Schools that own our pin-and-beam construction sets ask for a motorised model that shows walking on wheels.
We want a four-wheel brick walking vehicle, built from kit elements, that goes forward in steps.

1. Each step gains at least 20 mm, at 0.5 to 1.5 steps a second, so that a class can follow it. Forward only. The working parts stay in view.
2. Pushed backwards, it gives way by no more than 8 mm.
3. The drive gives 3 N of working push, for tables and short carpet. Use is indoors and dry.
4. A block 30 mm high passes under it between the wheels.
5. At every moment of its walk it stays within 320 x 200 x 140 mm, any cable included. It weighs at most 750 g.
6. It mates with existing sets: 8 mm grid; elements 7.8 mm thick; pin holes 4.9 mm with a 6.2 x 0.8 mm counterbore; cross axles 4.7 mm across with 1.8 mm arms; studs 4.8 x 1.7 mm.
7. Supply is 7.4 V, rechargeable from a 5 V USB micro-B cable, with two hours' walking per charge and one hand switch. The battery unit comes off without tools and can serve other models.
8. A hand may hold the vehicle while it runs. Nothing may break or overheat.
9. A hand may press on top of it with 20 N.
10. Pupils build it and take it apart by hand, without tools. Only closed electrical units are put together at our bench, where labour is short.
11. We need 30,000 sets a year, at a middle price.
12. We mould plastic toy elements. We have no two-material moulds and can't mould round metal inserts.

The designer's answer:

**What the steps and the floor ask for**

I plan for 650 g, which is 6.4 N, or about 3.2 N on each axle. The drive must add 3 N of push. A hand can press with 20 N, and if it does so near one end, one axle may carry nearly all of the 26 N.

**How wheels can walk**

One way is to drive an axle through an intermittent gear. The vehicle then only stops and starts, and it needs a separate brake against rolling back. The other is an inchworm: the body lengthens and shortens between two free axles that can roll only forward. While it lengthens, the rear axle holds and the front rolls ahead. While it shortens, the front holds and the rear is drawn after it. The step can be seen, and the part that makes it also stops rollback. I take the inchworm.

Module A, in front, carries the battery. Module B carries the motor. A screw or rack between them would need a reversing motor and end switches. A crank reverses the travel by itself and sets both ends of it.

**Stroke, teeth and rollback**

The crank's throw has to fall on the grid. At 8 mm the stroke is about 16 mm, too short for a 20 mm step. At 16 mm, with a 56 mm connecting rod and the crank 8 mm above the push line, it is 32.4 mm.

Each wheel has a 64-tooth ratchet wheel and a hook pawl that falls in by its weight. One tooth is 2π x 53.5 / 64 = 5.25 mm at the tread. With 32 teeth it would be 10.5 mm, over the 8 mm allowed. Each axle gives back less than one tooth per step, so a step gains six teeth or five: 31.5 or 26.3 mm.

Roller clutches in the hubs would lose less, but they need hard metal races. A moulded pawl needs none, and pupils can see it work.

**Wheels**

The ratchet wheel's radius is 19.4 mm. With 30 mm under it, the tyre's radius must exceed 49.4 mm; I use 53.5 mm. The wheelbase is then 120 mm, which leaves 13 mm between the tyres. One grid step less leaves 5 mm.

Solid tyres would weigh about 170 g each (π x (48² - 28²) x 36 mm³), or 690 g for four. So the tyre is a hollow TPE moulding with a 2.4 mm wall, stretched onto an ABS rim. Three pins join the rim to a hub disc and three more join that to the ratchet wheel, so the holding torque doesn't pass through the half shaft.

**Keeping a stretching body straight**

Two acetal guide rods, 32 mm apart, lead the modules. Alone they would be too weak: 20 N in the middle of the 152 mm stretched wheelbase gives 760 N mm, and half of that on a cross axle's 6.7 mm³ is 57 MPa, close to acetal's yield of about 65. So two 15-hole ABS rails of module A lie on module B's side beams, held down by acetal rail guides. At a hole a rail has 46 mm³, and bears 8 MPa. Half bushes on the rods' ends keep the modules together if the connecting rod comes off.

**From motor to crank**

One turn is one step, so the crank should make about 60 rpm. A 130-size brushed motor runs at 8,000 rpm. Two planetary stages of 5:1, then 12:20 and 12:36 spur gears, make 125:1 and 64 rpm. Without one planetary stage it would take 320 steps a minute, too fast to follow.

3 N at a lever of at most about 17.5 mm asks 0.05 N m of the crank. The motor would stall at roughly 0.6 N m there after losses, which is too much for a hand to meet. A slip clutch in the 20-tooth gear lets go at 0.07 N m. Through 3:1, less friction, that leaves 0.2 N m, or 12.5 N at the crank pin. On the crank itself the clutch would have to hold three times the torque.

The gears run between two nylon walls, since shafts turn in them all the time. Two acetal push rods carry the thrust to module A, one on each side of the connecting rod, so it isn't pulled askew.

**Materials and moulds**

At 30,000 sets a year every plastic piece that we make is injection moulded. Frames, straight beams, rims and housings are ABS. Pins, bushes, ratchet wheels and most axles are acetal, for spring and low friction; the half shafts are glass-filled nylon, for strength. In the gearmotor, acetal planets run on nylon suns and a nylon ring, so no gear runs on its own material.

Two mouldings' hole pitches can differ by 0.14 mm. The ratchet wheels, the gearmotor's front, the gear walls and the 7-hole beams therefore have some slots, drawn out by 0.3 mm. Gates lie clear of teeth and running faces.

**Battery, plug and lead**

Two 900 mAh pouch cells in series give 7.4 V. At up to 0.3 A while walking, 0.9 / 0.3 = 3 h. The box covers 8 x 4 grid spaces. Two trays shut the cells in, and the lower one is welded over the pin sockets, so nothing pushed in from below reaches a cell. The board carries the switch, the charge socket, a charger that raises 5 V for two cells, their protection and a resettable fuse.

Apart from the parts on the board, bought parts are the motor, its capacitor and fuse, cells, thermistor, foam, two screws, cable tie and lead. The contacts are stamped phosphor bronze.

A flat four-core lead runs from a plug on the lid to the motor. It keeps to the far side, away from crank and gears, and a bow behind the motor feeds the stroke. A cable tie inside the motor case takes any pull.

**Building and repair**

The bench closes the gearmotor, battery box and plug. Pupils build the wheels and both modules, slide A into B, bush the guide rods, and join the connecting rod to the push rods with a shaft and two eyes. The rail guides and module B's pawls follow, then the axles, the box and the plug. The box pulls off its four pins; two screws open it.

**Check against the brief**

- Step: met, 26.3 mm with five teeth. The stroke is only 0.8 mm longer than six teeth; if play takes more than that, a step can fall to four teeth, 21 mm, which still meets the target. Rate: met, 64 a minute unloaded. Working parts in view: met from above for crank, spur gears and pawls; missed from the side, where the tyres hide most of them. Is that enough for the buyer?
- Rollback: met, 6.8 of the 8 mm on either axle: 5.25 mm for a tooth, and 0.57 x 53.5 / 19.4 = 1.6 mm for play in the pawl pin's two holes and the bearing.
- Push: missed. The drive gives 3 N, but the holding tyres need a friction coefficient of 3 / 3.2 = 0.94 to use it. Common TPE gives 0.5 to 0.8 on a table, or 1.6 to 2.6 N. A softer grade has to be found in trials on tables and short carpet; it may wear faster.
- Ground clearance: met, 34 mm under the ratchet wheels.
- Room: met. Tyres and lead together take about 285 mm at full stretch, 180 mm across and about 122 mm high.
- Mass: 650 g estimated, to be weighed.
- Kit fit: met, with grid, elements, holes, axles and studs drawn to the brief's sizes; grip to be tested.
- Supply: met, 2 x 3.7 = 7.4 V. Switch: drawn, but its circuit isn't complete; it bears 0.1 A, and the output transistor that has to carry the motor's 0.3 A isn't in the model yet. Charging: to be tested. Of 5 V x 0.6 A = 3 W about 2.5 W reaches the cells, or 0.34 A at 7.4 V: 0.9 / 0.34 = 2.6 h. The other 0.5 W warms the closed box. Use on other models: met by the box's kit sockets and studs. Box off by hand: to be tested, since four barbed pins hold it. Two hours' walking: 3 h estimated, to be tested with a warm motor, whose fuse holds 0.3 A only when cool.
- Held by hand: to be tested. The clutch caps the torque, but near the dead centres the crank's leverage still lets the force rise. The motor's fuse is sure to trip at 0.6 A, under the stall current. With the clutch slipping the motor takes 0.4 A, at which the fuse may never trip, so heat and clutch wear need a long test.
- 20 N press: missed at the gearmotor, which hangs from the inner gear wall. On its free end 20 N x 60 mm / 18.8 mm³ = 64 MPa at a hole in the wall's post, and moist nylon yields at about 50. It needs a rest on the rear frame. The rails hold, at 8 MPa. With 26 N on one axle each half shaft bears 13.2 N x 32 mm / 6.7 mm³ = 63 MPa at its bearing. That would leave acetal no margin to yield; glass-filled nylon is good for 100 MPa. But pressed at the outer gear wall, one wheel takes 20 x 112 / 136 + 3.2 = 19.7 N and its shaft 94 MPa, too close to call met. Three things are to be tested: the shaft at that load, whether it wears the bearings, and the ABS joiner, which carries the same moment between axle B's half shafts. The building guide has to tell pupils to support the frame when they press the box on, since its four barbed pins may take more than 20 N.
- Building by hand: to be tested. If the whole wheel gripped its half shaft, pushing that in might take about 100 N. So only the ratchet wheel grips it, and rim and hub disc clear it by 0.15 mm: 100 / 3 = 33 N.
- Moulding limits: met; there are no inserts and no two-material pieces.
- Price: not costed. The many separate moulds weigh against it, and the bench's time for the three closed units has to be worked out too.

Four finger hazards stay open. The gears are open so that they can be seen, and the gap between the tyres closes from 45 to 13 mm at every step; both can catch a finger. Finger safety at the gears is missed. The 36-tooth gear draws a finger in from below and the 20-tooth gear from above, so a clear hood on top isn't enough. The cover's sides and its hold have to be worked out, since the crank, which can pinch too, passes the inner wall by 0.2 mm and the tyre stands 2 mm off the outer one. It also costs a mould. The wheelbase can stay: 120 - 2 x 53.5 = 13 mm is just over the 12 mm that toy safety rules ask for between closing parts. The gap must still be measured with all play taken up, and the squeeze on a thicker finger tested. The half bushes at the guide rods' rear ends miss that rule: they close on module B's lower frame to 4.2 mm. Rods one grid step longer, with these bushes 8 mm further back, would leave 12.2 mm. The far rail's rear end misses it too: it closes on the gearmotor to about 10 mm. Rails set one hole further ahead would leave over 17 mm.

Not yet in the model that follows, and all needed before release:

- finger safety at the gears, guide rods and far rail
- a rest under the gearmotor
- tyres that grip
- the board's tracks, lamp, output transistor and small parts

design.py (build123d, millimetres) builds the pieces and their assembly, and ends with product, the parts list, where each made piece names the folder of its shop programs. Its other words: bodies: what moves as one, the first standing still; joins: how the copies of a body hold; joints: a tree, each at 0 in the pose drawn; flexible: thin and springy; loops: pins that close a linkage; couples: gears, screws, belts and cables; followers: pushed along until they touch; rolls: how it runs on the floor; cables: drawn only; order: each copy with the way it comes from, and how far; show: about six seconds of the product at work; along: threaded on before the wire is fixed; planet: wheels on a carrier; in_place: wound, tied or threaded where it sits; yearly: how many are made in a year; spec: the ratings, loads, sizes and flows of such a product; drives: what moves each axis. Part 1 of 3:

FILE: design.py
"""Four-wheel brick walking vehicle: an inchworm of pin-and-beam kit elements on tractor tyres.

A crank in module B (motor end, +x) pushes module A (battery end, -x) away on two rails and two guide rods, and
draws itself after it. A pawl at each wheel lets it roll toward -x only. A slip clutch limits the crank's torque.
"""

from math import acos, asin, cos, degrees, pi, radians, sin, sqrt, tan

from build123d import *


# ---- The kit's standard faces: 8 mm pin-and-beam system
U = 8  # hole grid
THICK = 7.8  # an element along its holes
WIDE = 7.4  # a beam across its holes
HOLE = 4.89  # pin hole: its mean size, since it has draft
CBORE, CBORE_DEEP = 6.2, 0.8
HOLE_STRETCH = 0.3  # of a pin hole that is a slot: it takes up the 0.14 each way by which two mouldings' pitches differ
PIN_TIGHT, PIN_FREE = 4.95, 4.7  # friction pin and free-turning pin
PIN_BORE, PIN_SLOT, PIN_SLOT_LONG = 3.1, 1.0, 6.4
COLLAR, COLLAR_HALF, COLLAR_FLAT = 5.9, 0.85, 2.5
LIP, LIP_LONG, LIP_WIDE, PIN_TIP = 5.5, 0.75, 2, 4.6  # barb at a pin's end
LIP_NOSE, LIP_BACK = 1, 55  # the radius of its nose, on which a thumb pushes it in, and the slope of its back, on which a hand pulls it out again
PIN_NECK, PIN_NECK_LONG = 4.7, 4  # where a long pin has no slot and can't spring, it clears the holes that it passes
AXLE, AXLE_ARM = 4.7, 1.8  # cross axle
SOCKET, SOCKET_ARM = AXLE - 0.04, AXLE_ARM + 0.02  # cross hole at its narrow ring: it grips two of the axle's tips, and the arms don't wedge it open
SOCKET_FREE = AXLE + 0.15  # across the other two tips, so that the ring springs oval and a hand slides it on
SOCKET_TIGHT, SOCKET_WIDE = AXLE - 0.09, AXLE_ARM + 0.08  # where the grip alone keeps a piece in place; those pieces are acetal, which bears that strain, and their slots leave them room to spring
BUSH_WAIST = 3.3  # radius between a bush's flanges
STUD, STUD_HIGH, STUD_GRIP = 4.8, 1.7, 4.77
PLAY = U - THICK
LEAD_IN = 0.3
PASSING = 0.7  # chamfer on an edge that another piece runs past at every step
DRAFT = 0.6
SHUT_OFF = 4  # degrees by which a notch's sides lean, where the mould's halves shut on each other
GATE_SUNK, GATE_HOLE = 0.6, 2.5  # room for a gate's vestige beside another piece: its depth, and its width at an axle's end
HUB_GATE, HUB_GATE_R, HUB_POCKET_R = 1.3, 2.4, 4.2  # a wheel's gate lies in a pocket of its hub, opposite its neighbour's counterbore
GRIP_LONG = 2.7  # of a cross hole's ring

# ---- Wheels
TYRE_R, TYRE_HALF, TYRE_WALL = 53.5, 22, 2.4
CROWN_R, SHOULDER_R, SIDEWALL_R = 49, 46.8, 38
LUGS, LUG_TOP, LUG_FOOT = 20, 3.8, 9
LUG_PATH = [(23, 0), (17, 1), (11, 4), (5, 9), (-1.5, 16)]  # place across the tread, degrees ahead
RIM_R, RIM_HALF, RIM_SEAT, RIM_INSIDE = 28, 17, 26.4, 25
BEAD_IN, BEAD_OUT = 12.2, 15.4  # the bead's groove
BEAD_R = RIM_SEAT - 0.6  # the beads are stretched onto their seats
HUB_MID = 4  # the middle of the hub, outward of the middle of the rim
SPOKE_PAIRS, SPOKE_APART, SPOKE = 6, 7.6, 1.8
HEAD, HEAD_THICK = 6, 0.8
JOINER_WEB, HUB_DISC = 1, 2.5 * U - PLAY  # the hub disc reaches from the rim's hub to the ratchet wheel
HUB_Y = 9 * U
WHEEL_Y = HUB_Y - HUB_MID
WHEELBASE = 15 * U
AXLE_A, AXLE_B = -WHEELBASE / 2, WHEELBASE / 2
TURN_A, TURN_B = 98, 53  # where a hub pin stands
TREAD_A, TREAD_B = 2.5, 15  # where a lug stands

# ---- Chassis: x of the middle of each open frame; levels count grid units over the axles, lanes across
FRAME_X, FRAME_Y = 2 * U, 3 * U  # from a frame's middle to its sides' holes
FRONT_A, FRONT_B, REAR_B = AXLE_A + 4 * U, AXLE_B - 4 * U, AXLE_B + 4 * U
SIDE_LANE, ROD_LANE, RATCHET_LANE = 4, 2, 5
BUSH_LANES = 2, 3  # inside axle A's frame, and inside axle B's side beams
GUIDE_ROD, GEAR_SHAFT, EYE_SHAFT = 18, 5, 3  # lengths in grid units
RAIL_GUIDE_X, JAW_LONG, JAW_THICK = FRONT_B - FRAME_X, 3.5 * U, 3

# ---- Drive
PINION, LAY_WHEEL, CRANK_WHEEL = 12, 20, 36
MODULE, SHIFT, BACKLASH, PRESSURE_ANGLE = 1, 0.25, 0.16, 20
GEAR_LEVEL, PUSH_LEVEL = 3, 2
CRANK_X = AXLE_B
LAY_X = CRANK_X + MODULE * (PINION + CRANK_WHEEL) / 2
MOTOR_X = LAY_X + MODULE * (PINION + LAY_WHEEL) / 2
THROW, CON_ROD = 2 * U, 7 * U
OFFSET = (GEAR_LEVEL - PUSH_LEVEL) * U
CRANK_TURN = degrees(asin(OFFSET / (CON_ROD - THROW)))  # dead centre, the body at its shortest
EYE_X = CRANK_X - sqrt((CON_ROD - THROW) ** 2 - OFFSET**2)
STROKE = sqrt((CON_ROD + THROW) ** 2 - OFFSET**2) - (CRANK_X - EYE_X)
CRANK_RELIEF, CRANK_FLOOR = 0.6, 1.5  # from the face toward the connecting rod: to the arm, and to the shaft's end
PUSH_X, EYE_LONG, EYE_SOCKET, EYE_LIP = FRONT_A + FRAME_X, 9, 5.4, 2
# Slip clutch in the layshaft's wheel: three arms, each bent 0.15 in its notch and 0.5 to climb out, let go at 0.07 N m
CLUTCH_R, CLUTCH_FLOOR, NOTCHES, NOTCH_DEEP, NOTCH_STEEP, NOTCH_FLAT = 6.6, 1.2, 18, 0.35, 3, 11  # the flanks in degrees round the bore
CLUTCH_ARMS, ARM_INSIDE, ARM_ROOT, ARM_SPAN, ARM_PRELOAD = 3, 5.3, 17, 87, 0.15
ARM_NECK, ARM_MID, ARM_BASE, ARM_FILLET = 0.8, 0.95, 1.3, 0.8  # an arm's thickness from its nose to its root, and the root's radius
RATCHET_TEETH, RATCHET_R, RATCHET_ROOT, RATCHET_WIDE, RATCHET_BEVEL = 64, 19.4, 18.2, 7, 1.8
RATCHET_HUB_CORNER = 4.4  # round each of its pins
PAWL_PIVOT, PAWL_TIP, PAWL_ANGLE, PAWL_ARM = 3 * U, 18.44, 130.9, 112  # ahead of the axle; then a radius and angles about the axle
PAWL_DROP, PAWL_LIFT, FORK_THICK = 1.5, 9, 3  # degrees that its fork allows on the rest pin

# ---- Gearmotor: z is 0 at its face and negative behind it
MOTOR_LONG, MOTOR_WIDE, MOTOR_HIGH, MOTOR_WALL, CASE_DRAFT = 55.8, 23.8, 31.8, 1.0, 0.8
NOSE_LONG, OUTPUT, CAP_THICK = 8.6, 7.2, 1.2
CASE_END = CAP_THICK - MOTOR_LONG
CASE_LONG = -NOSE_LONG - CASE_END
CASE_OUT, CASE_IN = CASE_LONG * tan(radians(DRAFT)), MOTOR_WALL + CASE_LONG * tan(radians(CASE_DRAFT))  # its wall's faces at the cap, inside its mouth's outline
SUN, PLANET, PLANETS, FINE, FINE_BACKLASH = 12, 18, 3, 0.4, 0.06
RING = SUN + 2 * PLANET
STAGE = 1 + RING / SUN
ORBIT = FINE * (SUN + PLANET) / 2
PLANET_WIDE, PLANET_PIN, CARRIER_R, CARRIER_THICK, END_PLAY = 2.8, 2.4, 7.6, 1.4, 0.15
FINE_RECESS_R, FINE_RECESS = 2.5, GATE_SUNK - END_PLAY  # in the carriers, opposite the gates of pinion and planets
STAGE_2 = -13.1  # rear face of the second planets
STAGE_1 = STAGE_2 - CARRIER_THICK - PLANET_WIDE - 2 * END_PLAY
RING_OUT, RING_FLOOR, RING_INSET = 21.4, 1.6, 1.17
RING_GATE_Y = MOTOR_HIGH / 2 - RING_INSET - GATE_SUNK
RING_FRONT = STAGE_2 + PLANET_WIDE + 0.1
CAN_Z = STAGE_1 - 0.1 - RING_FLOOR
CAN, CAN_FLATS, CAN_LONG, CAN_CAP = 20.1, 15.1, 25, 5  # brushed motor, size 130
CAN_BOSS, CAN_BOSS_HIGH, CAN_SHAFT, CAN_SHAFT_LONG = 6.1, 1.6, 2, 9
TERMINAL_Y, TERMINAL_LONG = 6.6, 3
TAB_WIDE, TAB_THICK, TAB_LONG, BARB_LONG = 5, 1.1, 6, 2
NOSE_TABS, CAP_TABS = (-NOSE_LONG, -1, 14.5), (CASE_END, 1, 14)  # root, way along z, outer face
CATCH_PLAY, CAN_PLAY = 0.25, 0.3  # at the tabs' barbs, and behind the motor
CORE = 1.3  # one core of the flat lead
LEAD_Z, TIE_X = -50.6, 10.2  # where the lead enters, and its tie behind the wall
LEAD_NOTCH, LEAD_NOTCH_HALF = CORE + 0.2, 2 * CORE + 0.2  # the notch's width at its closed end, and half the room that the lead takes along it
FUSE, FUSE_THICK, FUSE_PITCH, FUSE_Z, FUSE_LEAD_Z = 7.4, 3, 5.1, CAN_Z - 15, CAN_Z - CAN_LONG - TERMINAL_LONG + 0.5

# ---- Battery box, 8 x 4 studs
BOX_X, BOX_Z = AXLE_A - 1.5 * U, TYRE_R + (PUSH_LEVEL + 0.5) * U
BOX_LONG, BOX_WIDE, BOX_HIGH, BOX_WALL, LID_TOP = 63.8, 31.8, 36.8, 1.1, 1.2
BOX_FILLET = BOX_WALL / 2  # in the base's inside corners
SEAM, TONGUE_X, TONGUE_LONG, TONGUE_HIGH = 26.8, 19, 16.4, 4.2
LAMP_X, LAMP_Z = 23.5, 34
BOARD_Z, BOARD_THICK, BOARD_LONG, BOARD_WIDE, TAIL = 29.4, 1.0, 61, 28.4, 0.8  # tails are clipped to that under the board
SCREW_X, SCREW, SCREW_LONG, SCREW_SEAT, BOARD_HOLE = 27, 2.2, 9.5, 25.5, 4.4
BOARD_TOP = BOARD_Z + BOARD_THICK
BOX_SOCKETS = [(x + U / 2, y) for x in (-3 * U, -U, U, 3 * U) for y in (-U, U)]
RIB_X, BED_RIBS, BED = U, (-12, 4, 19), 7.9
CELL_X, CELL_LONG, CELL_WIDE, CELL_THICK, TAPE, FOAM_PAD = 0.5, 42, 25, 8, 0.5, 1.5  # the pad leaves the cells room to swell
TRAY, TRAY_RIBS, STACK = 1.2, (-14.2, 2, 21.3), 2 * CELL_THICK + TAPE + FOAM_PAD
CELL_Z = [BED + TRAY + k * (CELL_THICK + TAPE) for k in range(2)]
CELL_PADS = [(-23.5, y) for y in (-12, -9.5, -7, -4.5)]  # solder holes of the cells' leads
SENSOR_X, SENSOR_Y, SENSOR_LONG = -15, -7, 6  # thermistor between the cells
SENSOR_PADS = [(-26.5, SENSOR_Y + dy) for dy in (-1.25, 1.25)]  # its solder holes
USB_Y, USB_NOTCH, USB_HIGH = 8.6, 9.3, 3.2  # opening for a USB micro-B socket: its width at the seam narrows to 8.3
USB_X, USB_PEG_X, USB_PEGS = -31.5, 2.9, (-3.6, 3.6)  # the socket's mouth, 0.4 inside the wall's outer face, and its pegs, so far behind the mouth
CHARGER_AT, COIL_AT, GUARD_AT, TRANSISTORS_AT, PACK_FUSE_AT = (-17, 8), (-11, 8), (-16, -8), (-11, -8), (-4, -8)  # on the board
SWITCH_X, SWITCH_Y, SWITCH_TRAVEL, SWITCH_MID, SWITCH_LEVER, SWITCH_NOTCH = 28.1, 8.4, 2, 2.2, 6, 5.7
SWITCH_PINS, SWITCH_PEGS, WIRE_HOLE, PEG_HOLE = (-2, 0, 2), (-4.1, 4.1), 0.9, 1.3

# ---- The kit's stacking connector, 2 x 2 studs
PLUG_X = 2 * U  # on the lid
PLUG, PLUG_FLOOR, PLUG_HIGH, PLUG_WALL, PLUG_NOSE, PLUG_NOSE_WIDE = 15.8, 2.8, 5.2, 1.2, 12, 8
PLUG_TOP = PLUG_HIGH + PLUG_WALL
KEY, CONTACT_Y, PAD_X, PAD_WINDOW, PAD_SUNK = 1.2, 2, 0.75, 1.8, 0.2  # the two pads lie sunk in a ridge between the studs
STRIP, STRIP_WIDE, STRIP_BEND, LEG = 0.25, 2.6, 0.5, 0.6  # the contacts' strip, its inner radius and its solder legs
BEND_R, PAD_Z = STRIP_BEND + STRIP / 2, STUD_HIGH - PAD_SUNK
PAD_START, PAD_FLAT = PAD_X - PAD_WINDOW / 2 + 0.1, 0.85
BLADE_X = PAD_START + PAD_FLAT + BEND_R
LEG_Y = (STRIP_WIDE - LEG) / 2
CONTACTS = [(PLUG_X + BLADE_X, s * CONTACT_Y + t * LEG_Y) for s in (-1, 1) for t in (-1, 1)]  # the legs' holes in the board
HAIRPIN_TOP, HAIRPIN_LONG, HAIRPIN_BACK, LEAF_SLOPE, LEAF_ROOT = 4.9, 2.4, 0.45, 20, 4.2
HAIRPIN_X = BLADE_X + 2 * BEND_R + HAIRPIN_LONG + STRIP / 2  # its back, where the lead is soldered on
LEAF_FREE = 4  # degrees by which the leaf is bent further than it sits: 0.3 at its tip, about 1.3 N
LEAF_LONG = (HAIRPIN_TOP - HAIRPIN_BACK - PAD_Z - STRIP - 2 * BEND_R) / sin(radians(LEAF_SLOPE))
# Each contact from its pad on: a straight length, and the bend after it
BOX_CONTACT = [(PAD_FLAT, -90), (BOX_HIGH + PAD_Z - STRIP / 2 - BEND_R - BOARD_Z + TAIL, 0)]
PLUG_CONTACT = [(PAD_FLAT, -90), (PLUG_TOP + PAD_Z - HAIRPIN_TOP - 2 * BEND_R, 90), (HAIRPIN_LONG, -90), (HAIRPIN_BACK, LEAF_SLOPE - 90), (LEAF_LONG, -3 * LEAF_SLOPE), (0.6, 0)]

UP = (Align.CENTER, Align.CENTER, Align.MIN)
DOWN = (Align.CENTER, Align.CENTER, Align.MAX)


# ---------------------------------------------------------------- shared features
def polar(r, angle):
    return r * cos(radians(angle)), r * sin(radians(angle))


def turned(*points):
    """A solid of revolution about z, from (r, z) corners."""
    with BuildPart() as solid:
        with BuildSketch(Plane.XZ):
            Polygon(*points, align=None)
        revolve(axis=Axis.Z)
    return solid.part


def both_ways(*points):
    """The (r, z) corners of the upper half, and their mirror image."""
    return [*points, *[(r, -z) for r, z in reversed(points) if z]]


def outside_corners(part):
    """The edges at which two of its faces meet in a sharp outside corner."""
    normals = {}
    for face in part.faces():
        for edge in face.edges():
            normals.setdefault(edge, []).append(face.normal_at(edge @ 0.5))
    bends = {edge: pair[0] - pair[-1] for edge, pair in normals.items()}
    return [edge for edge, bend in bends.items() if bend.length > 0.1 and not part.is_inside(edge @ 0.5 + 0.02 * bend)]


def pin_hole(long=THICK):
    """The kit's pin hole, narrowest where its two cores meet, with a counterbore at each end."""
    floor = long / 2 - CBORE_DEEP
    spread = floor / 2 * tan(radians(DRAFT))
    return turned(*both_ways((HOLE / 2 - spread, 0), (HOLE / 2 + spread, floor), (CBORE / 2, floor), (CBORE / 2 + 0.03, long / 2 + 1), (0, long / 2 + 1)))


def pin_slot():
    """A pin hole that is drawn out along x. It grips a pin only across, where the pin's barbs and springy halves lie."""
    floor = THICK / 2 - CBORE_DEEP
    with BuildPart() as slot:
        with BuildSketch():
            SlotCenterToCenter(HOLE_STRETCH, HOLE - floor * tan(radians(DRAFT)))
        extrude(amount=floor, both=True, taper=-DRAFT)
        for way in (1, -1):
            add(turned((0, way * floor), (CBORE / 2, way * floor), (CBORE / 2 + 0.03, way * (THICK / 2 + 1)), (0, way * (THICK / 2 + 1))))
    return slot.part


def cross(across, arm, along_y=None):
    with BuildSketch() as section:
        Rectangle(across + 1, arm)
        Circle(across / 2, mode=Mode.INTERSECT)
        Rectangle(arm, across + 1)
        Circle((along_y or across) / 2, mode=Mode.INTERSECT)
    return section.sketch


def cross_hole(long=THICK, blind=False, tips=SOCKET, arm=SOCKET_ARM):
    """The kit's cross hole, which grips along x. It widens from its ring to a lead-in at its mouth (+z), and at the other end unless it is blind.
    In a blind one the axle seats on its arms, and the vestige of its gate stands free in a bore in the floor."""
    ring = min(GRIP_LONG, long / 2)
    low, high = (-long / 2, ring - long / 2) if blind else (-ring / 2, ring / 2)
    section = cross(tips, arm, SOCKET_FREE)
    with BuildPart() as hole:
        extrude(Pos(0, 0, low) * section, high - low)
        if blind:
            with Locations((0, 0, low)):
                Cylinder(GATE_HOLE / 2, JOINER_WEB, align=DOWN)
        for way in (1,) if blind else (1, -1):
            grown = 2 * (long / 2 - high) * tan(radians(DRAFT + 0.2))
            extrude(Pos(0, 0, way * long / 2) * cross(tips + grown, arm + grown, SOCKET_FREE + grown), way * (high - long / 2), taper=DRAFT + 0.2)
            add(turned((0, way * (long / 2 - 2 * LEAD_IN)), (1.1, way * (long / 2 - 2 * LEAD_IN)), (2.1, way * long / 2), (0, way * long / 2)))
    return hole.part


def gate_pocket(face):
    """A quarter of a hub's face, between two arms of its cross hole, is sunk for the gate."""
    with BuildPart() as pocket:
        add(turned((0, face - GATE_SUNK), (HUB_POCKET_R, face - GATE_SUNK), (HUB_POCKET_R + 0.1, face), (0, face)))
        Box(U, U, 2 * U, align=(Align.MIN, Align.MIN, Align.CENTER), mode=Mode.INTERSECT)
    return pocket.part


def pin_end(d, long=U):
    """One springy end of a pin, from the middle of its collar along +z. A free pin's thinner collar leaves end play."""
    tip, collar = long - PLAY / 2, COLLAR_HALF - (PLAY if d < HOLE else 0)
    foot, back = tip - LIP_LONG, tan(radians(LIP_BACK))
    root, crest = (HOLE / 2 - LEAD_IN, foot - LEAD_IN / back), (LIP / 2, foot + (LIP - HOLE) / 2 / back)
    with BuildPart() as end:
        add(turned((0, 0), (COLLAR / 2, 0), (COLLAR / 2, collar), (d / 2, collar), (d / 2, tip - LEAD_IN), (PIN_TIP / 2 - 0.1, tip), (0, tip)))
        with BuildPart():
            with BuildSketch(Plane.XZ):
                with BuildLine():
                    Polyline((PIN_TIP / 2, tip), (0, tip), (0, root[1]), root, crest)
                    RadiusArc(crest, (PIN_TIP / 2, tip), -LIP_NOSE)
                make_face()
            revolve(axis=Axis.Z)
            Box(LIP + 1, LIP_WIDE, 2 * long, mode=Mode.INTERSECT)  # no barb beside the slot, where it can't give way
        with Locations((0, 0, tip)):
            Box(PIN_SLOT, 2 * U, PIN_SLOT_LONG, align=DOWN, mode=Mode.SUBTRACT)
    return end.part


def pin(d, units):
    """A hollow, slotted pin along z: one grid unit below its collar, the others above."""
    half = units * U / 2
    with BuildPart() as part:
        add(pin_end(d, (units - 1) * U))
        add(pin_end(d), rotation=(180, 0, 0))
        with Locations((COLLAR_FLAT, 0, 0)):  # a flat for the gate, so that its vestige stays clear of the counterbore
            Box(1, COLLAR, 2 * COLLAR_HALF, align=(Align.MIN, Align.CENTER, Align.CENTER), mode=Mode.SUBTRACT)
        with Locations((0, 0, half - U)):
            add(turned(*both_ways((PIN_BORE / 2 - half * tan(radians(DRAFT)), 0), (PIN_BORE / 2, half), (0, half))), mode=Mode.SUBTRACT)
            if units > 2:
                Box(PIN_SLOT, 2 * U, PIN_SLOT_LONG - 0.8, mode=Mode.SUBTRACT)  # a window lets the middle spring too
        if units > 2:
            with Locations((0, 0, U)):
                add(turned(*both_ways((PIN_NECK / 2, PIN_NECK_LONG / 2), (d / 2 + 0.1, PIN_NECK_LONG / 2 + 1))), mode=Mode.SUBTRACT)
    return part.part


def beam(*runs, slots=()):
    """A flat beam with a pin hole at each grid point of its straight runs ((column, row), (column, row)). Those at `slots` are drawn out along x."""
    holes = {(i, j) for (a, b), (c, d) in runs for i in range(a, c + 1) for j in range(b, d + 1)}
    with BuildPart() as part:
        with BuildSketch():
            for (a, b), (c, d) in runs:
                with Locations(((a + c) * U / 2, (b + d) * U / 2)):
                    SlotCenterToCenter((c - a + d - b) * U, WIDE, rotation=0 if b == d else 90)
        extrude(amount=THICK / 2, both=True, taper=DRAFT)
        for hole, places in ((pin_hole, sorted(holes - set(slots))), (pin_slot, slots)):
            if places:
                with Locations(*[(i * U, j * U) for i, j in places]):
                    add(hole(), mode=Mode.SUBTRACT)
    return part.part


def axle(long):
    """A cross axle from z = 0 to long, its ends chamfered."""
    r = AXLE / 2
    with BuildPart() as part:
        extrude(cross(AXLE, AXLE_ARM), long)
        for end, way in ((0, 1), (long, -1)):
            add(turned((r - 0.6, end), (r + 0.4, end), (r + 0.4, end + way)), mode=Mode.SUBTRACT)
    return part.part


def bush(long, flange=1, lead=0):
    with BuildPart() as part:
        add(turned(*both_ways((BUSH_WAIST, long / 2 - flange - 0.4), (WIDE / 2, long / 2 - flange), (WIDE / 2, long / 2), (0, long / 2))))
        if lead:
            rims = part.edges().filter_by(GeomType.CIRCLE).sort_by(Axis.Z)
            chamfer([rims[0], rims[-1]], lead)
        add(cross_hole(long, tips=SOCKET_TIGHT, arm=SOCKET_WIDE), mode=Mode.SUBTRACT)
    return part.part


def teeth(module, count, shift, backlash, tip=1.0, root=1.25):
    """The outline of an involute gear, with a tooth on +x."""
    angle, pitch_r = radians(PRESSURE_ANGLE), module * count / 2
    base_r, tip_r, root_r = pitch_r * cos(angle), pitch_r + module * (tip + shift), pitch_r - module * (root - shift)
    low_r = max(base_r, root_r)

    def half(r):
        roll = acos(min(base_r / r, 1))
        return degrees((pi / 2 + 2 * shift * tan(angle) - backlash / module) / count + tan(angle) - angle - tan(roll) + roll)

    flank, step = (low_r, 0.6 * low_r + 0.4 * tip_r, tip_r), 360 / count
    with BuildLine() as tooth:
        for side in (-1, 1):
            ThreePointArc(*[polar(r, side * half(r)) for r in flank])
            if root_r < low_r:
                Line(polar(root_r, side * half(low_r)), polar(low_r, side * half(low_r)))
        Line(polar(tip_r, -half(tip_r)), polar(tip_r, half(tip_r)))
        Line(polar(root_r, half(low_r)), polar(root_r, step - half(low_r)))
    with BuildSketch() as outline:
        make_face([edge.rotate(Axis.Z, k * step) for k in range(count) for edge in tooth.edges()])
    return outline.sketch


def dish(hub_r, rim_r, web):
    """The recesses that leave a wheel a hub, a web and a rim."""
    return [turned((hub_r, way * web / 2), (rim_r, way * web / 2), (rim_r + 0.2, way * THICK / 2), (hub_r - 0.2, way * THICK / 2)) for way in (1, -1)]


def gear(count, shift):
    """The blank of a module 1 kit gear, its teeth bevelled on both sides."""
    tip_r = MODULE * (count / 2 + 1 + shift)
    root_r = tip_r - 2.25 * MODULE
    with BuildPart() as part:
        extrude(teeth(MODULE, count, shift, BACKLASH), THICK / 2, both=True)
        for way in (1, -1):
            add(turned((root_r + 0.4, way * THICK / 2), (tip_r + 0.4, way * THICK / 2), (tip_r + 0.4, way * (THICK / 2 - 2))), mode=Mode.SUBTRACT)
    return part.part


# ---------------------------------------------------------------- wheels
def tyre_lug(side):
    """One curved bar of the tread, from the middle out over the shoulder and down the sidewall on that side."""
    edge = TYRE_HALF - 2.2
    with BuildPart() as lug:
        for z, ahead in LUG_PATH:
            spread = 1 + ahead / 40  # a bar that runs aslant is wider along the tread
            with BuildSketch(Plane.XY.offset(side * z).rotated((0, 0, ahead))):
                Polygon(*both_ways((TYRE_R + 0.5, spread * LUG_TOP / 2), (SIDEWALL_R - 3, spread * LUG_FOOT / 2))[::-1], align=None)
        loft()
        with BuildSketch(Plane.XZ):
            with BuildLine():
                crown = ThreePointArc((TYRE_R - 0.9, side * edge), (TYRE_R, 0), (TYRE_R - 0.9, -side * edge))
                Polyline(crown @ 1, *[(r, side * z) for r, z in ((CROWN_R - 1.2, -edge), (CROWN_R - 1.2, 0), (SHOULDER_R - 1.1, TYRE_HALF - 4), (SIDEWALL_R - 0.5, TYRE_HALF - 1.2),
                                                                (SIDEWALL_R + 0.5, TYRE_HALF), (TYRE_R - 2.4, TYRE_HALF))], crown @ 0)
            make_face()
        revolve(axis=Axis.Z, mode=Mode.INTERSECT)
    return lug.part


def make_tyre():
    side, shoulder, lip = TYRE_HALF - 0.4, TYRE_HALF - 3.2, RIM_R + 0.1
    with BuildPart() as tyre:
        with BuildSketch(Plane.XZ):
            with BuildLine():
                for s in (1, -1):
                    Polyline((lip, s * RIM_HALF), (lip, s * (BEAD_OUT + 0.15)), (BEAD_R, s * BEAD_OUT), (BEAD_R, s * BEAD_IN), (lip + 1.2, s * BEAD_IN), (lip + TYRE_WALL, s * (RIM_HALF - 1)))
                    ThreePointArc((lip, s * RIM_HALF), (SIDEWALL_R - 5, s * (side - 1.1)), (SIDEWALL_R, s * side))
                    Line((SIDEWALL_R, s * side), (SHOULDER_R, s * shoulder))  # between the lugs a cone falls from a crease to the shoulder
                    ThreePointArc((lip + TYRE_WALL, s * (RIM_HALF - 1)), (SIDEWALL_R - 4, s * (side - TYRE_WALL - 0.9)), (SIDEWALL_R, s * (side - TYRE_WALL)))  # hollow
                    Line((SIDEWALL_R, s * (side - TYRE_WALL)), (SHOULDER_R - 2.1, s * (shoulder - 1.4)))
                ThreePointArc((SHOULDER_R, shoulder), (CROWN_R, 0), (SHOULDER_R, -shoulder))
                ThreePointArc((SHOULDER_R - 2.1, shoulder - 1.4), (CROWN_R - TYRE_WALL, 0), (SHOULDER_R - 2.1, 1.4 - shoulder))
            make_face()
        revolve(axis=Axis.Z)
        for s, start in ((1, 0), (-1, 180 / LUGS)):  # the two rows are staggered
            lug = tyre_lug(s)
            with PolarLocations(0, LUGS, start_angle=start):
                add(lug)
    return tyre.part


def hub(long, hole=None, corner=THICK / 2, grips=False):
    """Six pin holes on a 16 circle round a cross hole. Every other one is turned end for end.
    Only the ratchet wheel's grips the half shaft, so that a hand can push it through the whole wheel."""
    hole = hole or pin_hole(long)
    with BuildPart() as part:
        with BuildSketch() as outline:
            RegularPolygon(U + corner / cos(radians(30)), 6)
            fillet(outline.vertices(), corner)
        extrude(amount=long / 2, both=True, taper=DRAFT)
        for start, flip in ((0, 0), (60, 180)):
            with PolarLocations(U, 3, start_angle=start):
                add(hole, rotation=(flip, 0, 0), mode=Mode.SUBTRACT)
        add(cross_hole(long) if grips else cross_hole(long, tips=SOCKET_FREE, arm=SOCKET_WIDE), mode=Mode.SUBTRACT)
    return part.part


def make_rim():
    hub_long = 2 * U - PLAY
    face = HUB_MID + hub_long / 2
    barrel = both_ways((RIM_SEAT, BEAD_IN - 1.7), (RIM_SEAT + 1, BEAD_IN - 1.5), (RIM_SEAT + 1, BEAD_IN - 0.3), (RIM_SEAT, BEAD_IN - 0.1), (RIM_SEAT, BEAD_OUT),
                       (RIM_R, BEAD_OUT + 0.15), (RIM_R, RIM_HALF - 0.4), (RIM_R - 0.4, RIM_HALF), (RIM_INSIDE + 1.4, RIM_HALF), (RIM_INSIDE + 0.25, RIM_HALF - 1.2))
    barrel.insert(len(barrel) // 2, (RIM_INSIDE, HUB_MID))  # the bore is narrowest at the hub
    with BuildPart() as rim:
        with BuildSketch(Plane.XY.offset(HUB_MID)):
            with PolarLocations((RIM_INSIDE + 8.6) / 2, SPOKE_PAIRS, start_angle=30):
                with GridLocations(0, SPOKE_APART, 1, 2):
                    Rectangle(RIM_INSIDE - 7.6, SPOKE)
        extrude(amount=RIM_HALF - HUB_MID - 1.4, taper=1)
        add(turned((0, face - 0.3), (12, face - 0.3), (RIM_INSIDE + 1, RIM_HALF - 1.2), (0, RIM_HALF)), mode=Mode.SUBTRACT)  # the spokes fall toward the hub
        with PolarLocations(U, 6):
            Cylinder(CBORE / 2 + 0.3, 2 * RIM_HALF, mode=Mode.SUBTRACT)
        with Locations((0, 0, HUB_MID)):
            add(hub(hub_long))
        add(turned(*barrel))
    return rim.part


def make_hub_disc():
    """Three pins hold it to the rim and three to the ratchet wheel, so the wheel's holding torque doesn't pass through the half shaft."""
    end, room = HUB_DISC / 2, LIP / 2 + 0.1
    seat, floor = end - THICK / 2, THICK / 2 - CBORE_DEEP
    spread = floor / 2 * tan(radians(DRAFT))
    hole = turned((0, end), (CBORE / 2 + 0.02, end), (CBORE / 2, seat + floor), (HOLE / 2 + spread, seat + floor), (HOLE / 2 - spread, seat), (HOLE / 2 + spread, seat - floor),
                  (room, seat - floor), (room + (end + seat - floor) * tan(radians(DRAFT)), -end), (0, -end))
    with BuildPart() as disc:
        add(hub(HUB_DISC, hole, room + 1.4))
        for way in (1, -1):  # a counterbore clears the ratchet wheel's gate, whichever way round the disc goes on
            add(turned((0, way * (end - GATE_SUNK)), (CBORE / 2, way * (end - GATE_SUNK)), (CBORE / 2 + 0.1, way * end), (0, way * end)), mode=Mode.SUBTRACT)
    return disc.part


def make_half_shaft():
    long = HUB_Y + U - PLAY / 2 - JOINER_WEB / 2
    with BuildPart() as shaft:
        with Locations((0, 0, -long)):
            add(axle(long + HEAD_THICK))
        Cylinder(HEAD / 2, HEAD_THICK, align=UP)
        chamfer(shaft.edges().group_by(Axis.Z)[-1].filter_by(GeomType.CIRCLE).sort_by(SortBy.RADIUS)[-1], 0.2)
    return shaft.part


def make_axle_joiner():
    long = 2 * U - PLAY
    deep = (long - JOINER_WEB) / 2
    with BuildPart() as joiner:
        with BuildSketch():
            Circle(WIDE / 2)
        extrude(amount=long / 2, both=True, taper=DRAFT)
        with Locations((0, 0, (long - deep) / 2), Location((0, 0, (deep - long) / 2), (180, 0, 0))):
            add(cross_hole(deep, blind=True), mode=Mode.SUBTRACT)
    return joiner.part


def make_ratchet_wheel():
    """Its teeth are bevelled on both sides, and lift the pawl off its rest as the wheel is pushed on.
    The cross hole centres it, and its pins stand in radial slots, where they carry only the torque.
    The hub's chamfer leads the nose of module A's rail past it."""
    step, half = 360 / RATCHET_TEETH, RATCHET_WIDE / 2
    with BuildPart() as wheel:
        with BuildSketch():
            Polygon(*[polar(r, k * step + a) for k in range(RATCHET_TEETH) for r, a in ((RATCHET_ROOT, 0), (RATCHET_R, 0), (RATCHET_R, 0.8))], align=None)
        extrude(amount=half, both=True)
        for way in (1, -1):
            add(turned((RATCHET_R - RATCHET_BEVEL, way * half), (RATCHET_R + 0.5, way * half), (RATCHET_R + 0.5, way * (half - RATCHET_BEVEL - 0.5))), mode=Mode.SUBTRACT)
        add(dish(U, RATCHET_ROOT - 2, 2), mode=Mode.SUBTRACT)
        Cylinder(U + HOLE / 2 + PLAY, THICK, mode=Mode.SUBTRACT)
        add(hub(THICK, pin_slot(), RATCHET_HUB_CORNER, grips=True))
        ends = wheel.faces().sort_by(Axis.Z)
        chamfer(ends[0].outer_wire().edges() + ends[-1].outer_wire().edges(), PASSING)
        add(gate_pocket(THICK / 2), mode=Mode.SUBTRACT)
    return wheel.part


def make_pawl():
    """It pivots on its origin, ahead of the axle. The arm runs on past the hook, over the wheel, as the weight that drops it in.
    The fork straddles a rest pin, so the pawl can neither fall inward while its wheel is off nor be thrown over its pivot."""
    inner, outer, root = RATCHET_R + 1, RATCHET_R + 4.8, 174
    graze, toe = degrees(asin(PIN_TIGHT / 2 / U)), 1.8

    def at(r, angle):
        return Vector(polar(r, angle)) + (PAWL_PIVOT, 0)

    with BuildPart() as pawl:
        with BuildSketch():
            with BuildLine():
                ThreePointArc(at(inner, root), at(inner, 150), at(inner, PAWL_ANGLE))
                Polyline(at(inner, PAWL_ANGLE), at(PAWL_TIP, PAWL_ANGLE), at(PAWL_TIP + 0.25, PAWL_ANGLE - 0.9), at(inner, PAWL_ANGLE - 6))
                ThreePointArc(at(inner, PAWL_ANGLE - 6), at(inner, PAWL_ARM + 5), at(inner, PAWL_ARM))
                ThreePointArc(at(inner, PAWL_ARM), at((inner + outer) / 2, PAWL_ARM - 4), at(outer, PAWL_ARM))
                ThreePointArc(at(outer, PAWL_ARM), at(outer, PAWL_ANGLE), at(outer, root))
                Line(at(outer, root), at(inner, root))
            make_face()
        extrude(amount=RATCHET_WIDE / 2, both=True, taper=DRAFT)
        with BuildSketch():
            Rectangle(U + 0.6, toe, rotation=180 + graze + PAWL_DROP, align=(Align.MIN, Align.MIN))
            Rectangle(U + 0.6, toe, rotation=180 - graze - PAWL_LIFT, align=(Align.MIN, Align.MAX))
        extrude(amount=FORK_THICK / 2, both=True)
        add(turned(*both_ways((WIDE / 2, 0), (WIDE / 2 - 0.04, THICK / 2), (0, THICK / 2))))
        add(pin_hole(), mode=Mode.SUBTRACT)
    return pawl.part


# ---------------------------------------------------------------- chassis
def side_holes():
    """Where a frame's level holes pass its four sides; each place's z points out of the frame."""
    return [*[Location((s * FRAME_X, y, 0), (0, s * 90, 0)) for s in (1, -1) for y in (-2 * U, 0, 2 * U)],
            *[Location((x, s * FRAME_Y, 0), (-s * 90, 0, 90)) for s in (1, -1) for x in (-U, 0, U)]]


def make_frame():
    """Open frame, 5 x 7."""
    floor = THICK / 2 - CBORE_DEEP
    with BuildPart() as frame:
        with BuildSketch():
            RectangleRounded(2 * FRAME_X + THICK, 2 * FRAME_Y + THICK, THICK / 2)
        extrude(amount=THICK / 2, both=True, taper=DRAFT)
        with BuildSketch():
            Rectangle(2 * FRAME_X - THICK, 2 * FRAME_Y - THICK)
            for place in side_holes():  # room for the pins' barbs
                with Locations((place * Pos(0, 0, -THICK / 2)).position):
                    Rectangle(*((2 * CBORE_DEEP, CBORE) if abs(place.position.X) > U + 1 else (CBORE, 2 * CBORE_DEEP)))
        extrude(amount=THICK / 2, both=True, taper=-DRAFT, mode=Mode.SUBTRACT)
        with GridLocations(2 * FRAME_X, 2 * U, 2, 4):
            add(pin_hole(), mode=Mode.SUBTRACT)
        with Locations(*side_holes()):
            add(turned((0, -THICK / 2), (HOLE / 2, -THICK / 2), (HOLE / 2, floor), (CBORE / 2, floor), (CBORE / 2, THICK), (0, THICK)), mode=Mode.SUBTRACT)
    return frame.part


def make_beam_7():
    """Where it spans a frame, a pin in one end locates it, and the other stands in a slot."""
    return beam(((-3, 0), (3, 0)), slots=((3, 0),))


def make_beam_15():
    return beam(((-7, 0), (7, 0)))


def make_angled_beam():
    """A wall of the gear train: a foot, a post, and a row of bearings. The origin is the post's lowest hole: its pin locates the wall, and one in a slot of the foot keeps it level."""
    return beam(((-2, 0), (0, 0)), ((0, 0), (0, GEAR_LEVEL)), ((-5, GEAR_LEVEL), (1, GEAR_LEVEL)), slots=((-2, 0), (-1, 0)))


def make_connector_block():
    """A three-hole block with moulded pins along y, square to its holes."""
    with BuildPart() as part:
        with BuildSketch():
            RectangleRounded(2 * U + THICK, THICK, 1.5)
        extrude(amount=THICK / 2, both=True, taper=DRAFT)
        for way in (1, -1):
            with Locations(*[Location((x, way * U / 2, 0), (-way * 90, 0, 0)) for x in (-U, U)]):
                Cylinder(COLLAR / 2, 0.5, align=DOWN)
                add(pin_end(PIN_TIGHT))
                add(turned((0, COLLAR_HALF), (PIN_BORE / 2, COLLAR_HALF), (PIN_BORE / 2, U), (0, U)), mode=Mode.SUBTRACT)
        with GridLocations(U, 0, 3, 1):
            add(pin_hole(), mode=Mode.SUBTRACT)
    return part.part


def make_rail_guide():
    """It is pinned to module B's side beam. One jaw reaches under that beam and one over module A's rail, so the rails carry the body's bending both ways.
    It is the same either way up, and serves both sides."""
    gap = U / 2 + WIDE / 2 + PLAY
    with BuildPart() as guide:
        with BuildSketch(Plane.XY.offset(-THICK / 2)):
            with Locations((U / 2, 0)):
                RectangleRounded(U + WIDE, 2 * (gap + JAW_THICK), 1)
        extrude(amount=THICK, taper=DRAFT)
        with BuildSketch(Plane.XY.offset(-THICK / 2)):
            with Locations(*[(JAW_LONG / 2 - WIDE / 2, s * (gap + JAW_THICK / 2)) for s in (1, -1)]):
                RectangleRounded(JAW_LONG, JAW_THICK, 1)
        extrude(amount=-THICK, taper=DRAFT)
        with GridLocations(U, U, 2, 2, align=(Align.MIN, Align.CENTER)):
            add(pin_hole(), mode=Mode.SUBTRACT)
        with BuildSketch(Plane.XY.offset(THICK / 2)), Locations((U / 2, 0)):  # cored from the outside
            Circle(1.5)
            with GridLocations(0, 2 * gap + 2, 1, 2):
                SlotOverall(U + 5, 1.6)
        extrude(amount=1.6 - THICK, taper=DRAFT, mode=Mode.SUBTRACT)
    return guide.part


def make_short_pin():
    return pin(PIN_TIGHT, 2)


def make_long_pin():
    return pin(PIN_TIGHT, 3)


def make_free_pin():
    return pin(PIN_FREE, 2)


def make_bush():
    return bush(THICK)


def make_half_bush():
    """Its chamfers lead it under module B's rear frame when the guide rod that it ends is bowed up by the load."""
    return bush(U / 2 - PLAY, PASSING + 0.5, PASSING)


def make_guide_rod():
    return axle(GUIDE_ROD * U - PLAY)


def make_push_rod():
    """A cross axle with a boss on its origin, which is pinned to the frame. Its tail lies in a connector block, and the rod eye hooks into the notches at its tip."""
    tail, mouth = 2 * FRAME_X + THICK / 2, EYE_X - EYE_LONG - PUSH_X
    with BuildPart() as rod:
        with Locations((0, 0, -tail)):
            add(axle(tail + mouth + EYE_SOCKET - 0.05))
        with Locations(Rotation(0, 90, 0)):
            add(turned(*both_ways((WIDE / 2, 0), (WIDE / 2 - 0.04, THICK / 2), (0, THICK / 2))))
            add(pin_hole(), mode=Mode.SUBTRACT)
        with Locations((0, 0, mouth + EYE_LIP / 2)), GridLocations(AXLE_ARM + 2, 0, 2, 1):
            Box(2, AXLE, EYE_LIP + 0.1, mode=Mode.SUBTRACT)
    return rod.part


# ---------------------------------------------------------------- gear train and crank
def make_gear_shaft():
    return axle(GEAR_SHAFT * U - PLAY)


def make_eye_shaft():
    return axle(EYE_SHAFT * U - PLAY)


def make_gear_12():
    with BuildPart() as part:
        add(gear(PINION, SHIFT))
        add(cross_hole(), mode=Mode.SUBTRACT)
        add(gate_pocket(THICK / 2), mode=Mode.SUBTRACT)
    return part.part


def make_gear_20():
    """The clutch gear: a cup that runs loose on the layshaft, with notches in its bore for the clutch hub."""
    step, top = 360 / NOTCHES, THICK / 2
    with BuildPart() as part:
        add(gear(LAY_WHEEL, -SHIFT))
        with BuildSketch(Plane.XY.offset(top)):
            Polygon(*[polar(r, k * step + a) for k in range(NOTCHES) for r, a in ((CLUTCH_R, -NOTCH_FLAT), (CLUTCH_R + NOTCH_DEEP, 0), (CLUTCH_R, NOTCH_STEEP))], align=None)
        extrude(amount=CLUTCH_FLOOR - THICK, mode=Mode.SUBTRACT)
        add(turned((0, top - 0.8), (CLUTCH_R - 0.1, top - 0.8), (CLUTCH_R + 0.7, top), (0, top)), mode=Mode.SUBTRACT)  # lead-in
        Cylinder(HOLE / 2, THICK, mode=Mode.SUBTRACT)
    return part.part


def make_clutch_hub():
    """Three springy arms trail clockwise from roots that centre the gear. The steep flanks of its notches pull on their noses, and press them in when the drive is held.
    Each arm thickens toward its rounded root, so that it bends evenly along its length."""
    long, outer, bore, sunk = THICK - CLUTCH_FLOOR - PLAY, ARM_INSIDE + ARM_NECK, CLUTCH_R - 0.1, WIDE / 2 - 0.1
    tip, neck, foot, root_end = -5, 3 * NOTCH_STEEP, CLUTCH_R + ARM_PRELOAD, ARM_SPAN + ARM_ROOT
    inner = bore - ARM_BASE
    slot_end = (inner + WIDE / 2) / 2
    base = ARM_SPAN - degrees(inner / slot_end - 1)  # where the slot's round end begins
    middle = (neck + base) / 2
    with BuildSketch() as arm:
        with BuildLine():
            Polyline(polar(ARM_INSIDE, tip), polar(foot + 0.1, tip), polar(foot + NOTCH_DEEP, 0), polar(foot, NOTCH_STEEP), polar(outer, neck))
            ThreePointArc(polar(outer, neck), polar(ARM_INSIDE + ARM_MID, middle), polar(bore, base))
            ThreePointArc(polar(bore, base), polar(bore, ARM_SPAN), polar(bore, root_end - 2))
            flank = Polyline(polar(bore, root_end - 2), polar(outer, root_end), polar(WIDE / 2 + ARM_FILLET, root_end))
            heel = TangentArc(flank @ 1, polar(sunk, root_end + 12), tangent=flank % 1)
            Line(heel @ 1, polar(sunk, base - 4))
            ThreePointArc(polar(sunk, base - 4), polar(slot_end, ARM_SPAN), polar(inner, base))
            ThreePointArc(polar(inner, base), polar(ARM_INSIDE, middle), polar(ARM_INSIDE, tip))
        make_face()
    with BuildPart() as part:
        with BuildSketch():
            Circle(WIDE / 2)
        extrude(amount=long / 2, both=True, taper=DRAFT)
        with BuildSketch(), PolarLocations(0, CLUTCH_ARMS):
            add(arm.sketch)
        extrude(amount=long / 2, both=True)
        add(cross_hole(long), mode=Mode.SUBTRACT)
        add(gate_pocket(long / 2), mode=Mode.SUBTRACT)
    return part.part


def make_gear_36():
    """Its web is closed, so that nothing can be caught between it and the walls."""
    with BuildPart() as part:
        add(gear(CRANK_WHEEL, -SHIFT))
        add(dish(4, MODULE * (CRANK_WHEEL / 2 - 1.25 - SHIFT) - 1.8, 2), mode=Mode.SUBTRACT)
        add(cross_hole(), mode=Mode.SUBTRACT)
        add(gate_pocket(THICK / 2), mode=Mode.SUBTRACT)
    return part.part


def make_crank():
    """Its cross hole is blind, and only the boss round its pin touches the connecting rod, which sweeps over the rest."""
    with BuildPart() as crank:
        with BuildSketch():
            with Locations((THROW / 2, 0)):
                SlotCenterToCenter(THROW, WIDE)
        extrude(amount=THICK / 2, both=True, taper=DRAFT)
        with Locations((THROW - U / 2, 0, -THICK / 2)):
            Box(2 * THROW, U, CRANK_RELIEF, align=(Align.MAX, Align.CENTER, Align.MIN), mode=Mode.SUBTRACT)
        with Locations((0, 0, CRANK_FLOOR / 2)):
            add(cross_hole(THICK - CRANK_FLOOR, blind=True), mode=Mode.SUBTRACT)
        with Locations((THROW / 2, 0), (THROW, 0)):
            add(pin_hole(), mode=Mode.SUBTRACT)
    return crank.part


def make_connecting_rod():
    return beam(((0, 0), (CON_ROD // U, 0)))


def make_rod_eye():
    """A cross hole on z, and a T-slot toward -x that is open toward the connecting rod: its lips stand in the push rod's notches."""
    head = EYE_SOCKET - EYE_LIP
    with BuildPart() as eye:
        with BuildSketch() as outline:
            Circle(WIDE / 2)
            Rectangle(EYE_LONG, WIDE, align=(Align.MAX, Align.CENTER))
            fillet(outline.vertices().group_by(Axis.X)[0], 1)
        extrude(amount=THICK / 2, both=True, taper=DRAFT)
        for x, long, high, floor in ((EYE_SOCKET / 2 - EYE_LONG - 0.5, EYE_SOCKET + 1, SOCKET_ARM, AXLE / 2), (EYE_LIP + head / 2 - EYE_LONG, head, SOCKET, SOCKET_ARM / 2)):
            with BuildSketch(Plane.XY.offset(floor)):
                with Locations((x, 0)):
                    Rectangle(long, high)
            extrude(amount=-THICK, taper=-DRAFT, mode=Mode.SUBTRACT)
        add(cross_hole(tips=SOCKET_TIGHT, arm=SOCKET_WIDE), mode=Mode.SUBTRACT)
    return eye.part


# ---------------------------------------------------------------- gearmotor
def motor_section(inset=0.0):
    """A circle with two flats, so much inside the case's outline at its mouth."""
    with BuildSketch() as section:
        Circle(MOTOR_HIGH / 2 - inset)
        Rectangle(MOTOR_WIDE - 2 * inset, MOTOR_HIGH + 1, mode=Mode.INTERSECT)
        fillet([v for v in section.vertices() if abs(v.Y) > 1 and abs(v.X) > 1], 4 - inset)
    return section.sketch


def tabs(root, way, outer):
    """Two barbed tabs that reach into the case from one of its ends."""
    catch = root + way * TAB_LONG
    with BuildPart() as part:
        with BuildSketch(Plane.YZ):
            for s in (1, -1):
                Polygon(*[(s * y, z) for y, z in ((outer - TAB_THICK - 0.1, root), (outer - TAB_THICK, catch + way * BARB_LONG), (outer - 0.2, catch + way * BARB_LONG),
                                                  (outer + 0.7, catch + way * 0.4), (outer + 0.7, catch), (outer, catch), (outer + 0.1, root))][::-s * way], align=None)
        extrude(amount=TAB_WIDE / 2, both=True)
    return part.part


def lead_notch():
    """In the case's rear flank, widening to its end. The finished lead is laid in edgewise before the cap goes on."""
    with BuildPart() as notch:
        with BuildSketch(Plane.XY.offset(LEAD_Z + LEAD_NOTCH_HALF)):
            with Locations((MOTOR_WIDE / 2, 0)):
                Rectangle(2 * CASE_IN + 0.2, LEAD_NOTCH)
        extrude(amount=CASE_END - LEAD_Z - LEAD_NOTCH_HALF, taper=-SHUT_OFF)
    return notch.part


def make_motor_case():
    with BuildPart() as case:
        extrude(Pos(0, 0, -NOSE_LONG) * motor_section(), -CASE_LONG, taper=DRAFT)
        extrude(Pos(0, 0, -NOSE_LONG) * motor_section(MOTOR_WALL), -CASE_LONG, taper=CASE_DRAFT, mode=Mode.SUBTRACT)
        for root, way, _ in (NOSE_TABS, CAP_TABS):
            with Locations((0, 0, root + way * (TAB_LONG + BARB_LONG / 2))), GridLocations(0, MOTOR_HIGH, 1, 2):
                Box(TAB_WIDE + 0.4, 5, BARB_LONG + 2 * CATCH_PLAY, mode=Mode.SUBTRACT)  # windows for the tabs
        add(lead_notch(), mode=Mode.SUBTRACT)
    return case.part


def make_motor_cap():
    """It shuts the case once the lead is soldered on. Its post takes the motor's rear bearing, and a tongue closes the lead's notch."""
    can_back, seat, flank = CAN_Z - CAN_LONG - CAN_PLAY, CAN_BOSS / 2 + 0.1, MOTOR_WIDE / 2 - CASE_IN
    with BuildPart() as cap:
        extrude(Pos(0, 0, CASE_END) * motor_section(CASE_OUT), -CAP_THICK)
        chamfer(cap.edges().group_by(Axis.Z)[0], LEAD_IN)
        add(turned((seat - 0.12, CASE_END), (seat + 1.15, CASE_END), (seat + 1, can_back), (seat + LEAD_IN, can_back), (seat, can_back - LEAD_IN)))
        with Locations((0, 0, CASE_END)), GridLocations(2 * (flank - 0.6), 11, 2, 2):  # ribs that centre it
            Box(1, 4, 1.2, align=UP)
        with Locations((flank + (CASE_IN - CASE_OUT) / 2, 0, CASE_END)):
            Box(CASE_IN - CASE_OUT, LEAD_NOTCH + 0.5, LEAD_Z - LEAD_NOTCH_HALF - CASE_END, align=UP)
        add(tabs(*CAP_TABS))
    return cap.part

def make_motor_nose():
    with BuildPart() as nose:
        extrude(Pos(0, 0, -NOSE_LONG) * motor_section(), NOSE_LONG, taper=DRAFT)
        chamfer(nose.edges().group_by(Axis.Z)[-1], LEAD_IN)
        with Locations((0, 0, -U)):
            Cylinder(CARRIER_R + 1, 1, align=DOWN, mode=Mode.SUBTRACT)  # room for the output carrier
        with BuildPart():  # four jaws seat and centre the ring gear
            r = RING_OUT / 2
            add(turned((r - 0.8, -NOSE_LONG), (r + 1.3, -NOSE_LONG), (r + 1.2, RING_FRONT - 1), (r + LEAD_IN, RING_FRONT - 1), (r - 0.05, RING_FRONT - 0.5), (r - 0.05, RING_FRONT), (r - 0.7, RING_FRONT)))
            with BuildSketch():
                for turn in (45, -45):
                    Rectangle(MOTOR_HIGH, 3, rotation=turn)
            extrude(amount=-2 * U, mode=Mode.INTERSECT)
        add(turned((0, -U), (OUTPUT / 2 + 0.1, -U), (OUTPUT / 2, 0), (0, 0)), mode=Mode.SUBTRACT)  # the output's bearing
        with Locations((0, 0, -THICK / 2)), PolarLocations(U, 4):  # three pins in these radial slots centre the output on its bearing in the wall
            add(pin_slot(), mode=Mode.SUBTRACT)
        with BuildSketch():  # cored from the front
            with GridLocations(14.6, 14.6, 2, 2):
                Circle(2.9)
            with GridLocations(0, 26.4, 1, 2):
                SlotOverall(8, 2)
        extrude(amount=1.5 - U, taper=1, mode=Mode.SUBTRACT)
        add(tabs(*NOSE_TABS))
    return nose.part


def make_ring_gear():
    """A cup with inner teeth for both stages; its flange keys it in the case, and its floor carries the motor."""
    floor = CAN_Z + RING_FLOOR
    with BuildPart() as ring:
        with BuildSketch(Plane.XY.offset(CAN_Z)):
            add(motor_section(RING_INSET))
            Circle(MOTOR_HIGH / 2 - RING_INSET - PLAY, mode=Mode.INTERSECT)  # only the flats touch the case
            with Locations((0, RING_GATE_Y)):  # a flat for the gate
                Rectangle(U, 1, align=(Align.CENTER, Align.MIN), mode=Mode.SUBTRACT)
        extrude(amount=RING_FLOOR, taper=DRAFT)
        add(turned((0, floor), (RING_OUT / 2, floor), (RING_OUT / 2 - 0.09, RING_FRONT), (0, RING_FRONT)))
        extrude(Pos(0, 0, floor) * teeth(FINE, RING, -SHIFT, -FINE_BACKLASH, tip=1.25, root=0.75), RING_FRONT - floor, mode=Mode.SUBTRACT)
        with Locations(*[(s * (CAN_FLATS / 2 + 0.65), 0, CAN_Z) for s in (1, -1)]):
            Box(1.2, 8, 3, align=DOWN)  # jaws on the can's flats
        Cylinder(CAN_BOSS / 2 + 0.05, 2 * MOTOR_LONG, mode=Mode.SUBTRACT)
    return ring.part


def make_motor_pinion():
    with BuildPart() as pinion:
        extrude(teeth(FINE, SUN, SHIFT, FINE_BACKLASH), PLANET_WIDE)
        Cylinder(CAN_SHAFT / 2 - 0.04, PLANET_WIDE, align=UP, mode=Mode.SUBTRACT)  # on the shaft's knurl, which is drawn smooth
    return pinion.part


def make_planet():
    with BuildPart() as planet:
        extrude(teeth(FINE, PLANET, -SHIFT, FINE_BACKLASH), PLANET_WIDE)
        Cylinder(PLANET_PIN / 2 + 0.1, PLANET_WIDE, align=UP, mode=Mode.SUBTRACT)
    return planet.part


def carrier(thick):
    """A disc on z = 0 with the planets' pins below it. A recess round each pin clears the vestige of the planet's gate."""
    with BuildPart() as part:
        Cylinder(CARRIER_R, thick, align=UP)
        with PolarLocations(ORBIT, PLANETS):
            Cone(FINE_RECESS_R, FINE_RECESS_R - 0.1, FINE_RECESS, align=UP, mode=Mode.SUBTRACT)
            with Locations((0, 0, FINE_RECESS)):
                Cylinder(PLANET_PIN / 2, FINE_RECESS + PLANET_WIDE + END_PLAY, align=DOWN)
        chamfer(part.edges().group_by(Axis.Z)[0], LEAD_IN)
    return part.part


def make_sun_carrier():
    with BuildPart() as part:
        add(carrier(CARRIER_THICK))
        extrude(Pos(0, 0, CARRIER_THICK) * teeth(FINE, SUN, SHIFT, FINE_BACKLASH), PLANET_WIDE + END_PLAY)
        Cylinder(CAN_SHAFT / 2 + 0.1, 2 * U, mode=Mode.SUBTRACT)  # it runs on the motor's shaft
        Cone(FINE_RECESS_R, FINE_RECESS_R - 0.1, FINE_RECESS, align=UP, mode=Mode.SUBTRACT)  # room for the vestige of the pinion's gate
    return part.part


def make_output_carrier():
    long = -(STAGE_2 + PLANET_WIDE + END_PLAY)
    with BuildPart() as part:
        add(carrier(long - U - END_PLAY))
        add(turned((0, long - U - END_PLAY), (OUTPUT / 2, long - U - END_PLAY), (OUTPUT / 2 - 0.1, long), (0, long)))
        with Locations((0, 0, long - THICK / 2)):
            add(cross_hole(blind=True), mode=Mode.SUBTRACT)
    return part.part


def make_dc_motor():
    with BuildPart() as motor:
        for less, top, long in ((0, 0, CAN_LONG - CAN_CAP), (1, CAN_CAP - CAN_LONG, CAN_CAP)):  # steel can, plastic end cap
            with BuildSketch(Plane.XY.offset(top)):
                Circle((CAN - less) / 2)
                Rectangle(CAN_FLATS - less, CAN + 1, mode=Mode.INTERSECT)
            extrude(amount=-long)
        fillet(motor.edges().group_by(Axis.Z)[-1], 0.9)
        Cylinder(CAN_BOSS / 2, CAN_BOSS_HIGH, align=UP)
        Cylinder(CAN_SHAFT / 2 + 0.02, 2 * CAN_BOSS_HIGH + 2, mode=Mode.SUBTRACT)
        with Locations((0, 0, -CAN_LONG)):
            Cylinder(CAN_BOSS / 2, TERMINAL_LONG / 2, align=DOWN)
            with GridLocations(0, 2 * TERMINAL_Y, 1, 2):
                Box(2, 0.4, TERMINAL_LONG, align=DOWN)
    return motor.part


def make_dc_motor_shaft():
    with BuildPart() as shaft:
        with Locations((0, 0, -CAN_BOSS_HIGH - 0.9)):
            Cylinder(CAN_SHAFT / 2, CAN_SHAFT_LONG + CAN_BOSS_HIGH + 0.9, align=UP)
        chamfer(shaft.edges().group_by(Axis.Z)[-1], 0.2)
    return shaft.part


def make_capacitor():
    """A ceramic disc beside the post, its two leads bent round to lie on the motor's terminals."""
    beside, wire, leg = -7.4, 0.5, TERMINAL_Y + 0.45
    with BuildPart() as part:
        with Locations((beside, 0, 0)):
            Cylinder(2, 2.2)
        fillet(part.edges().filter_by(GeomType.CIRCLE), 0.8)
        for s in (1, -1):
            with BuildLine() as lead:
                FilletPolyline((beside, s), (beside, s * leg), (0.8, s * leg), radius=1.5)
            with BuildSketch(Plane((beside, s, 0), z_dir=(0, s, 0))):
                Circle(wire / 2)
            sweep(path=lead.line)
    return part.part


def make_motor_fuse():
    """A resettable fuse that lies on the motor's can and feels its heat. One lead is bent round to the upper terminal; the other takes two cores."""
    y, wire, x = (CAN + FUSE_THICK) / 2, 0.5, FUSE_PITCH / 2
    terminal = TERMINAL_Y + 0.45
    with BuildPart() as fuse:
        with Locations(Location((0, y, FUSE_Z), (90, 0, 0))):
            Cylinder(FUSE / 2, FUSE_THICK)
        fillet(fuse.edges().filter_by(GeomType.CIRCLE), 0.8)
        for side, *way in ((-1, (-x, terminal, FUSE_LEAD_Z), (0.8, terminal, FUSE_LEAD_Z)), (1, (x, y - 3, FUSE_LEAD_Z))):
            with BuildLine() as lead:
                FilletPolyline((side * x, y, FUSE_Z), (side * x, y, FUSE_LEAD_Z), *way, radius=1)
            with BuildSketch(Plane.XY.offset(FUSE_Z)):
                with Locations((side * x, y)):
                    Circle(wire / 2)
            sweep(path=lead.line)
    return fuse.part


def make_cable_tie():
    """Drawn tight round the flat lead, which runs along y. It can't pass the notch, so a pull doesn't reach the solder."""
    with BuildPart() as tie:
        with BuildSketch(Plane.XZ):
            RectangleRounded(4 * CORE + 1.8, CORE + 1.8, 1.2)
            Rectangle(4 * CORE, CORE, mode=Mode.SUBTRACT)
        extrude(amount=1.8)
        with Locations((0, -1.5, CORE / 2 + 0.5)):
            Box(3.6, 3, 3, align=UP)
    return tie.part


# ---------------------------------------------------------------- battery box
def box_outline(inset=0.0, corner=0.5):
    with BuildSketch(Plane.XY.offset(SEAM)) as outline:
        RectangleRounded(BOX_LONG - 2 * inset, BOX_WIDE - 2 * inset, corner)
    return outline.sketch


def tongues(play=0.0):
    """The four tongues of the base that rise into the lid's long sides, drawn right across the box."""
    half, top = TONGUE_LONG / 2 + play, SEAM + TONGUE_HIGH + play
    with BuildPart() as part:
        with BuildSketch(Plane.XZ) as outline:
            with GridLocations(2 * TONGUE_X, 0, 2, 1):
                Polygon((-half, SEAM), (half, SEAM), (half - 0.4, top - 2.2), (half - 2.4, top), (2.4 - half, top), (0.4 - half, top - 2.2), align=None)
            fillet([v for v in outline.vertices() if v.Y > SEAM + 1], 1.5)
        extrude(amount=BOX_WIDE, both=True)
    return part.part
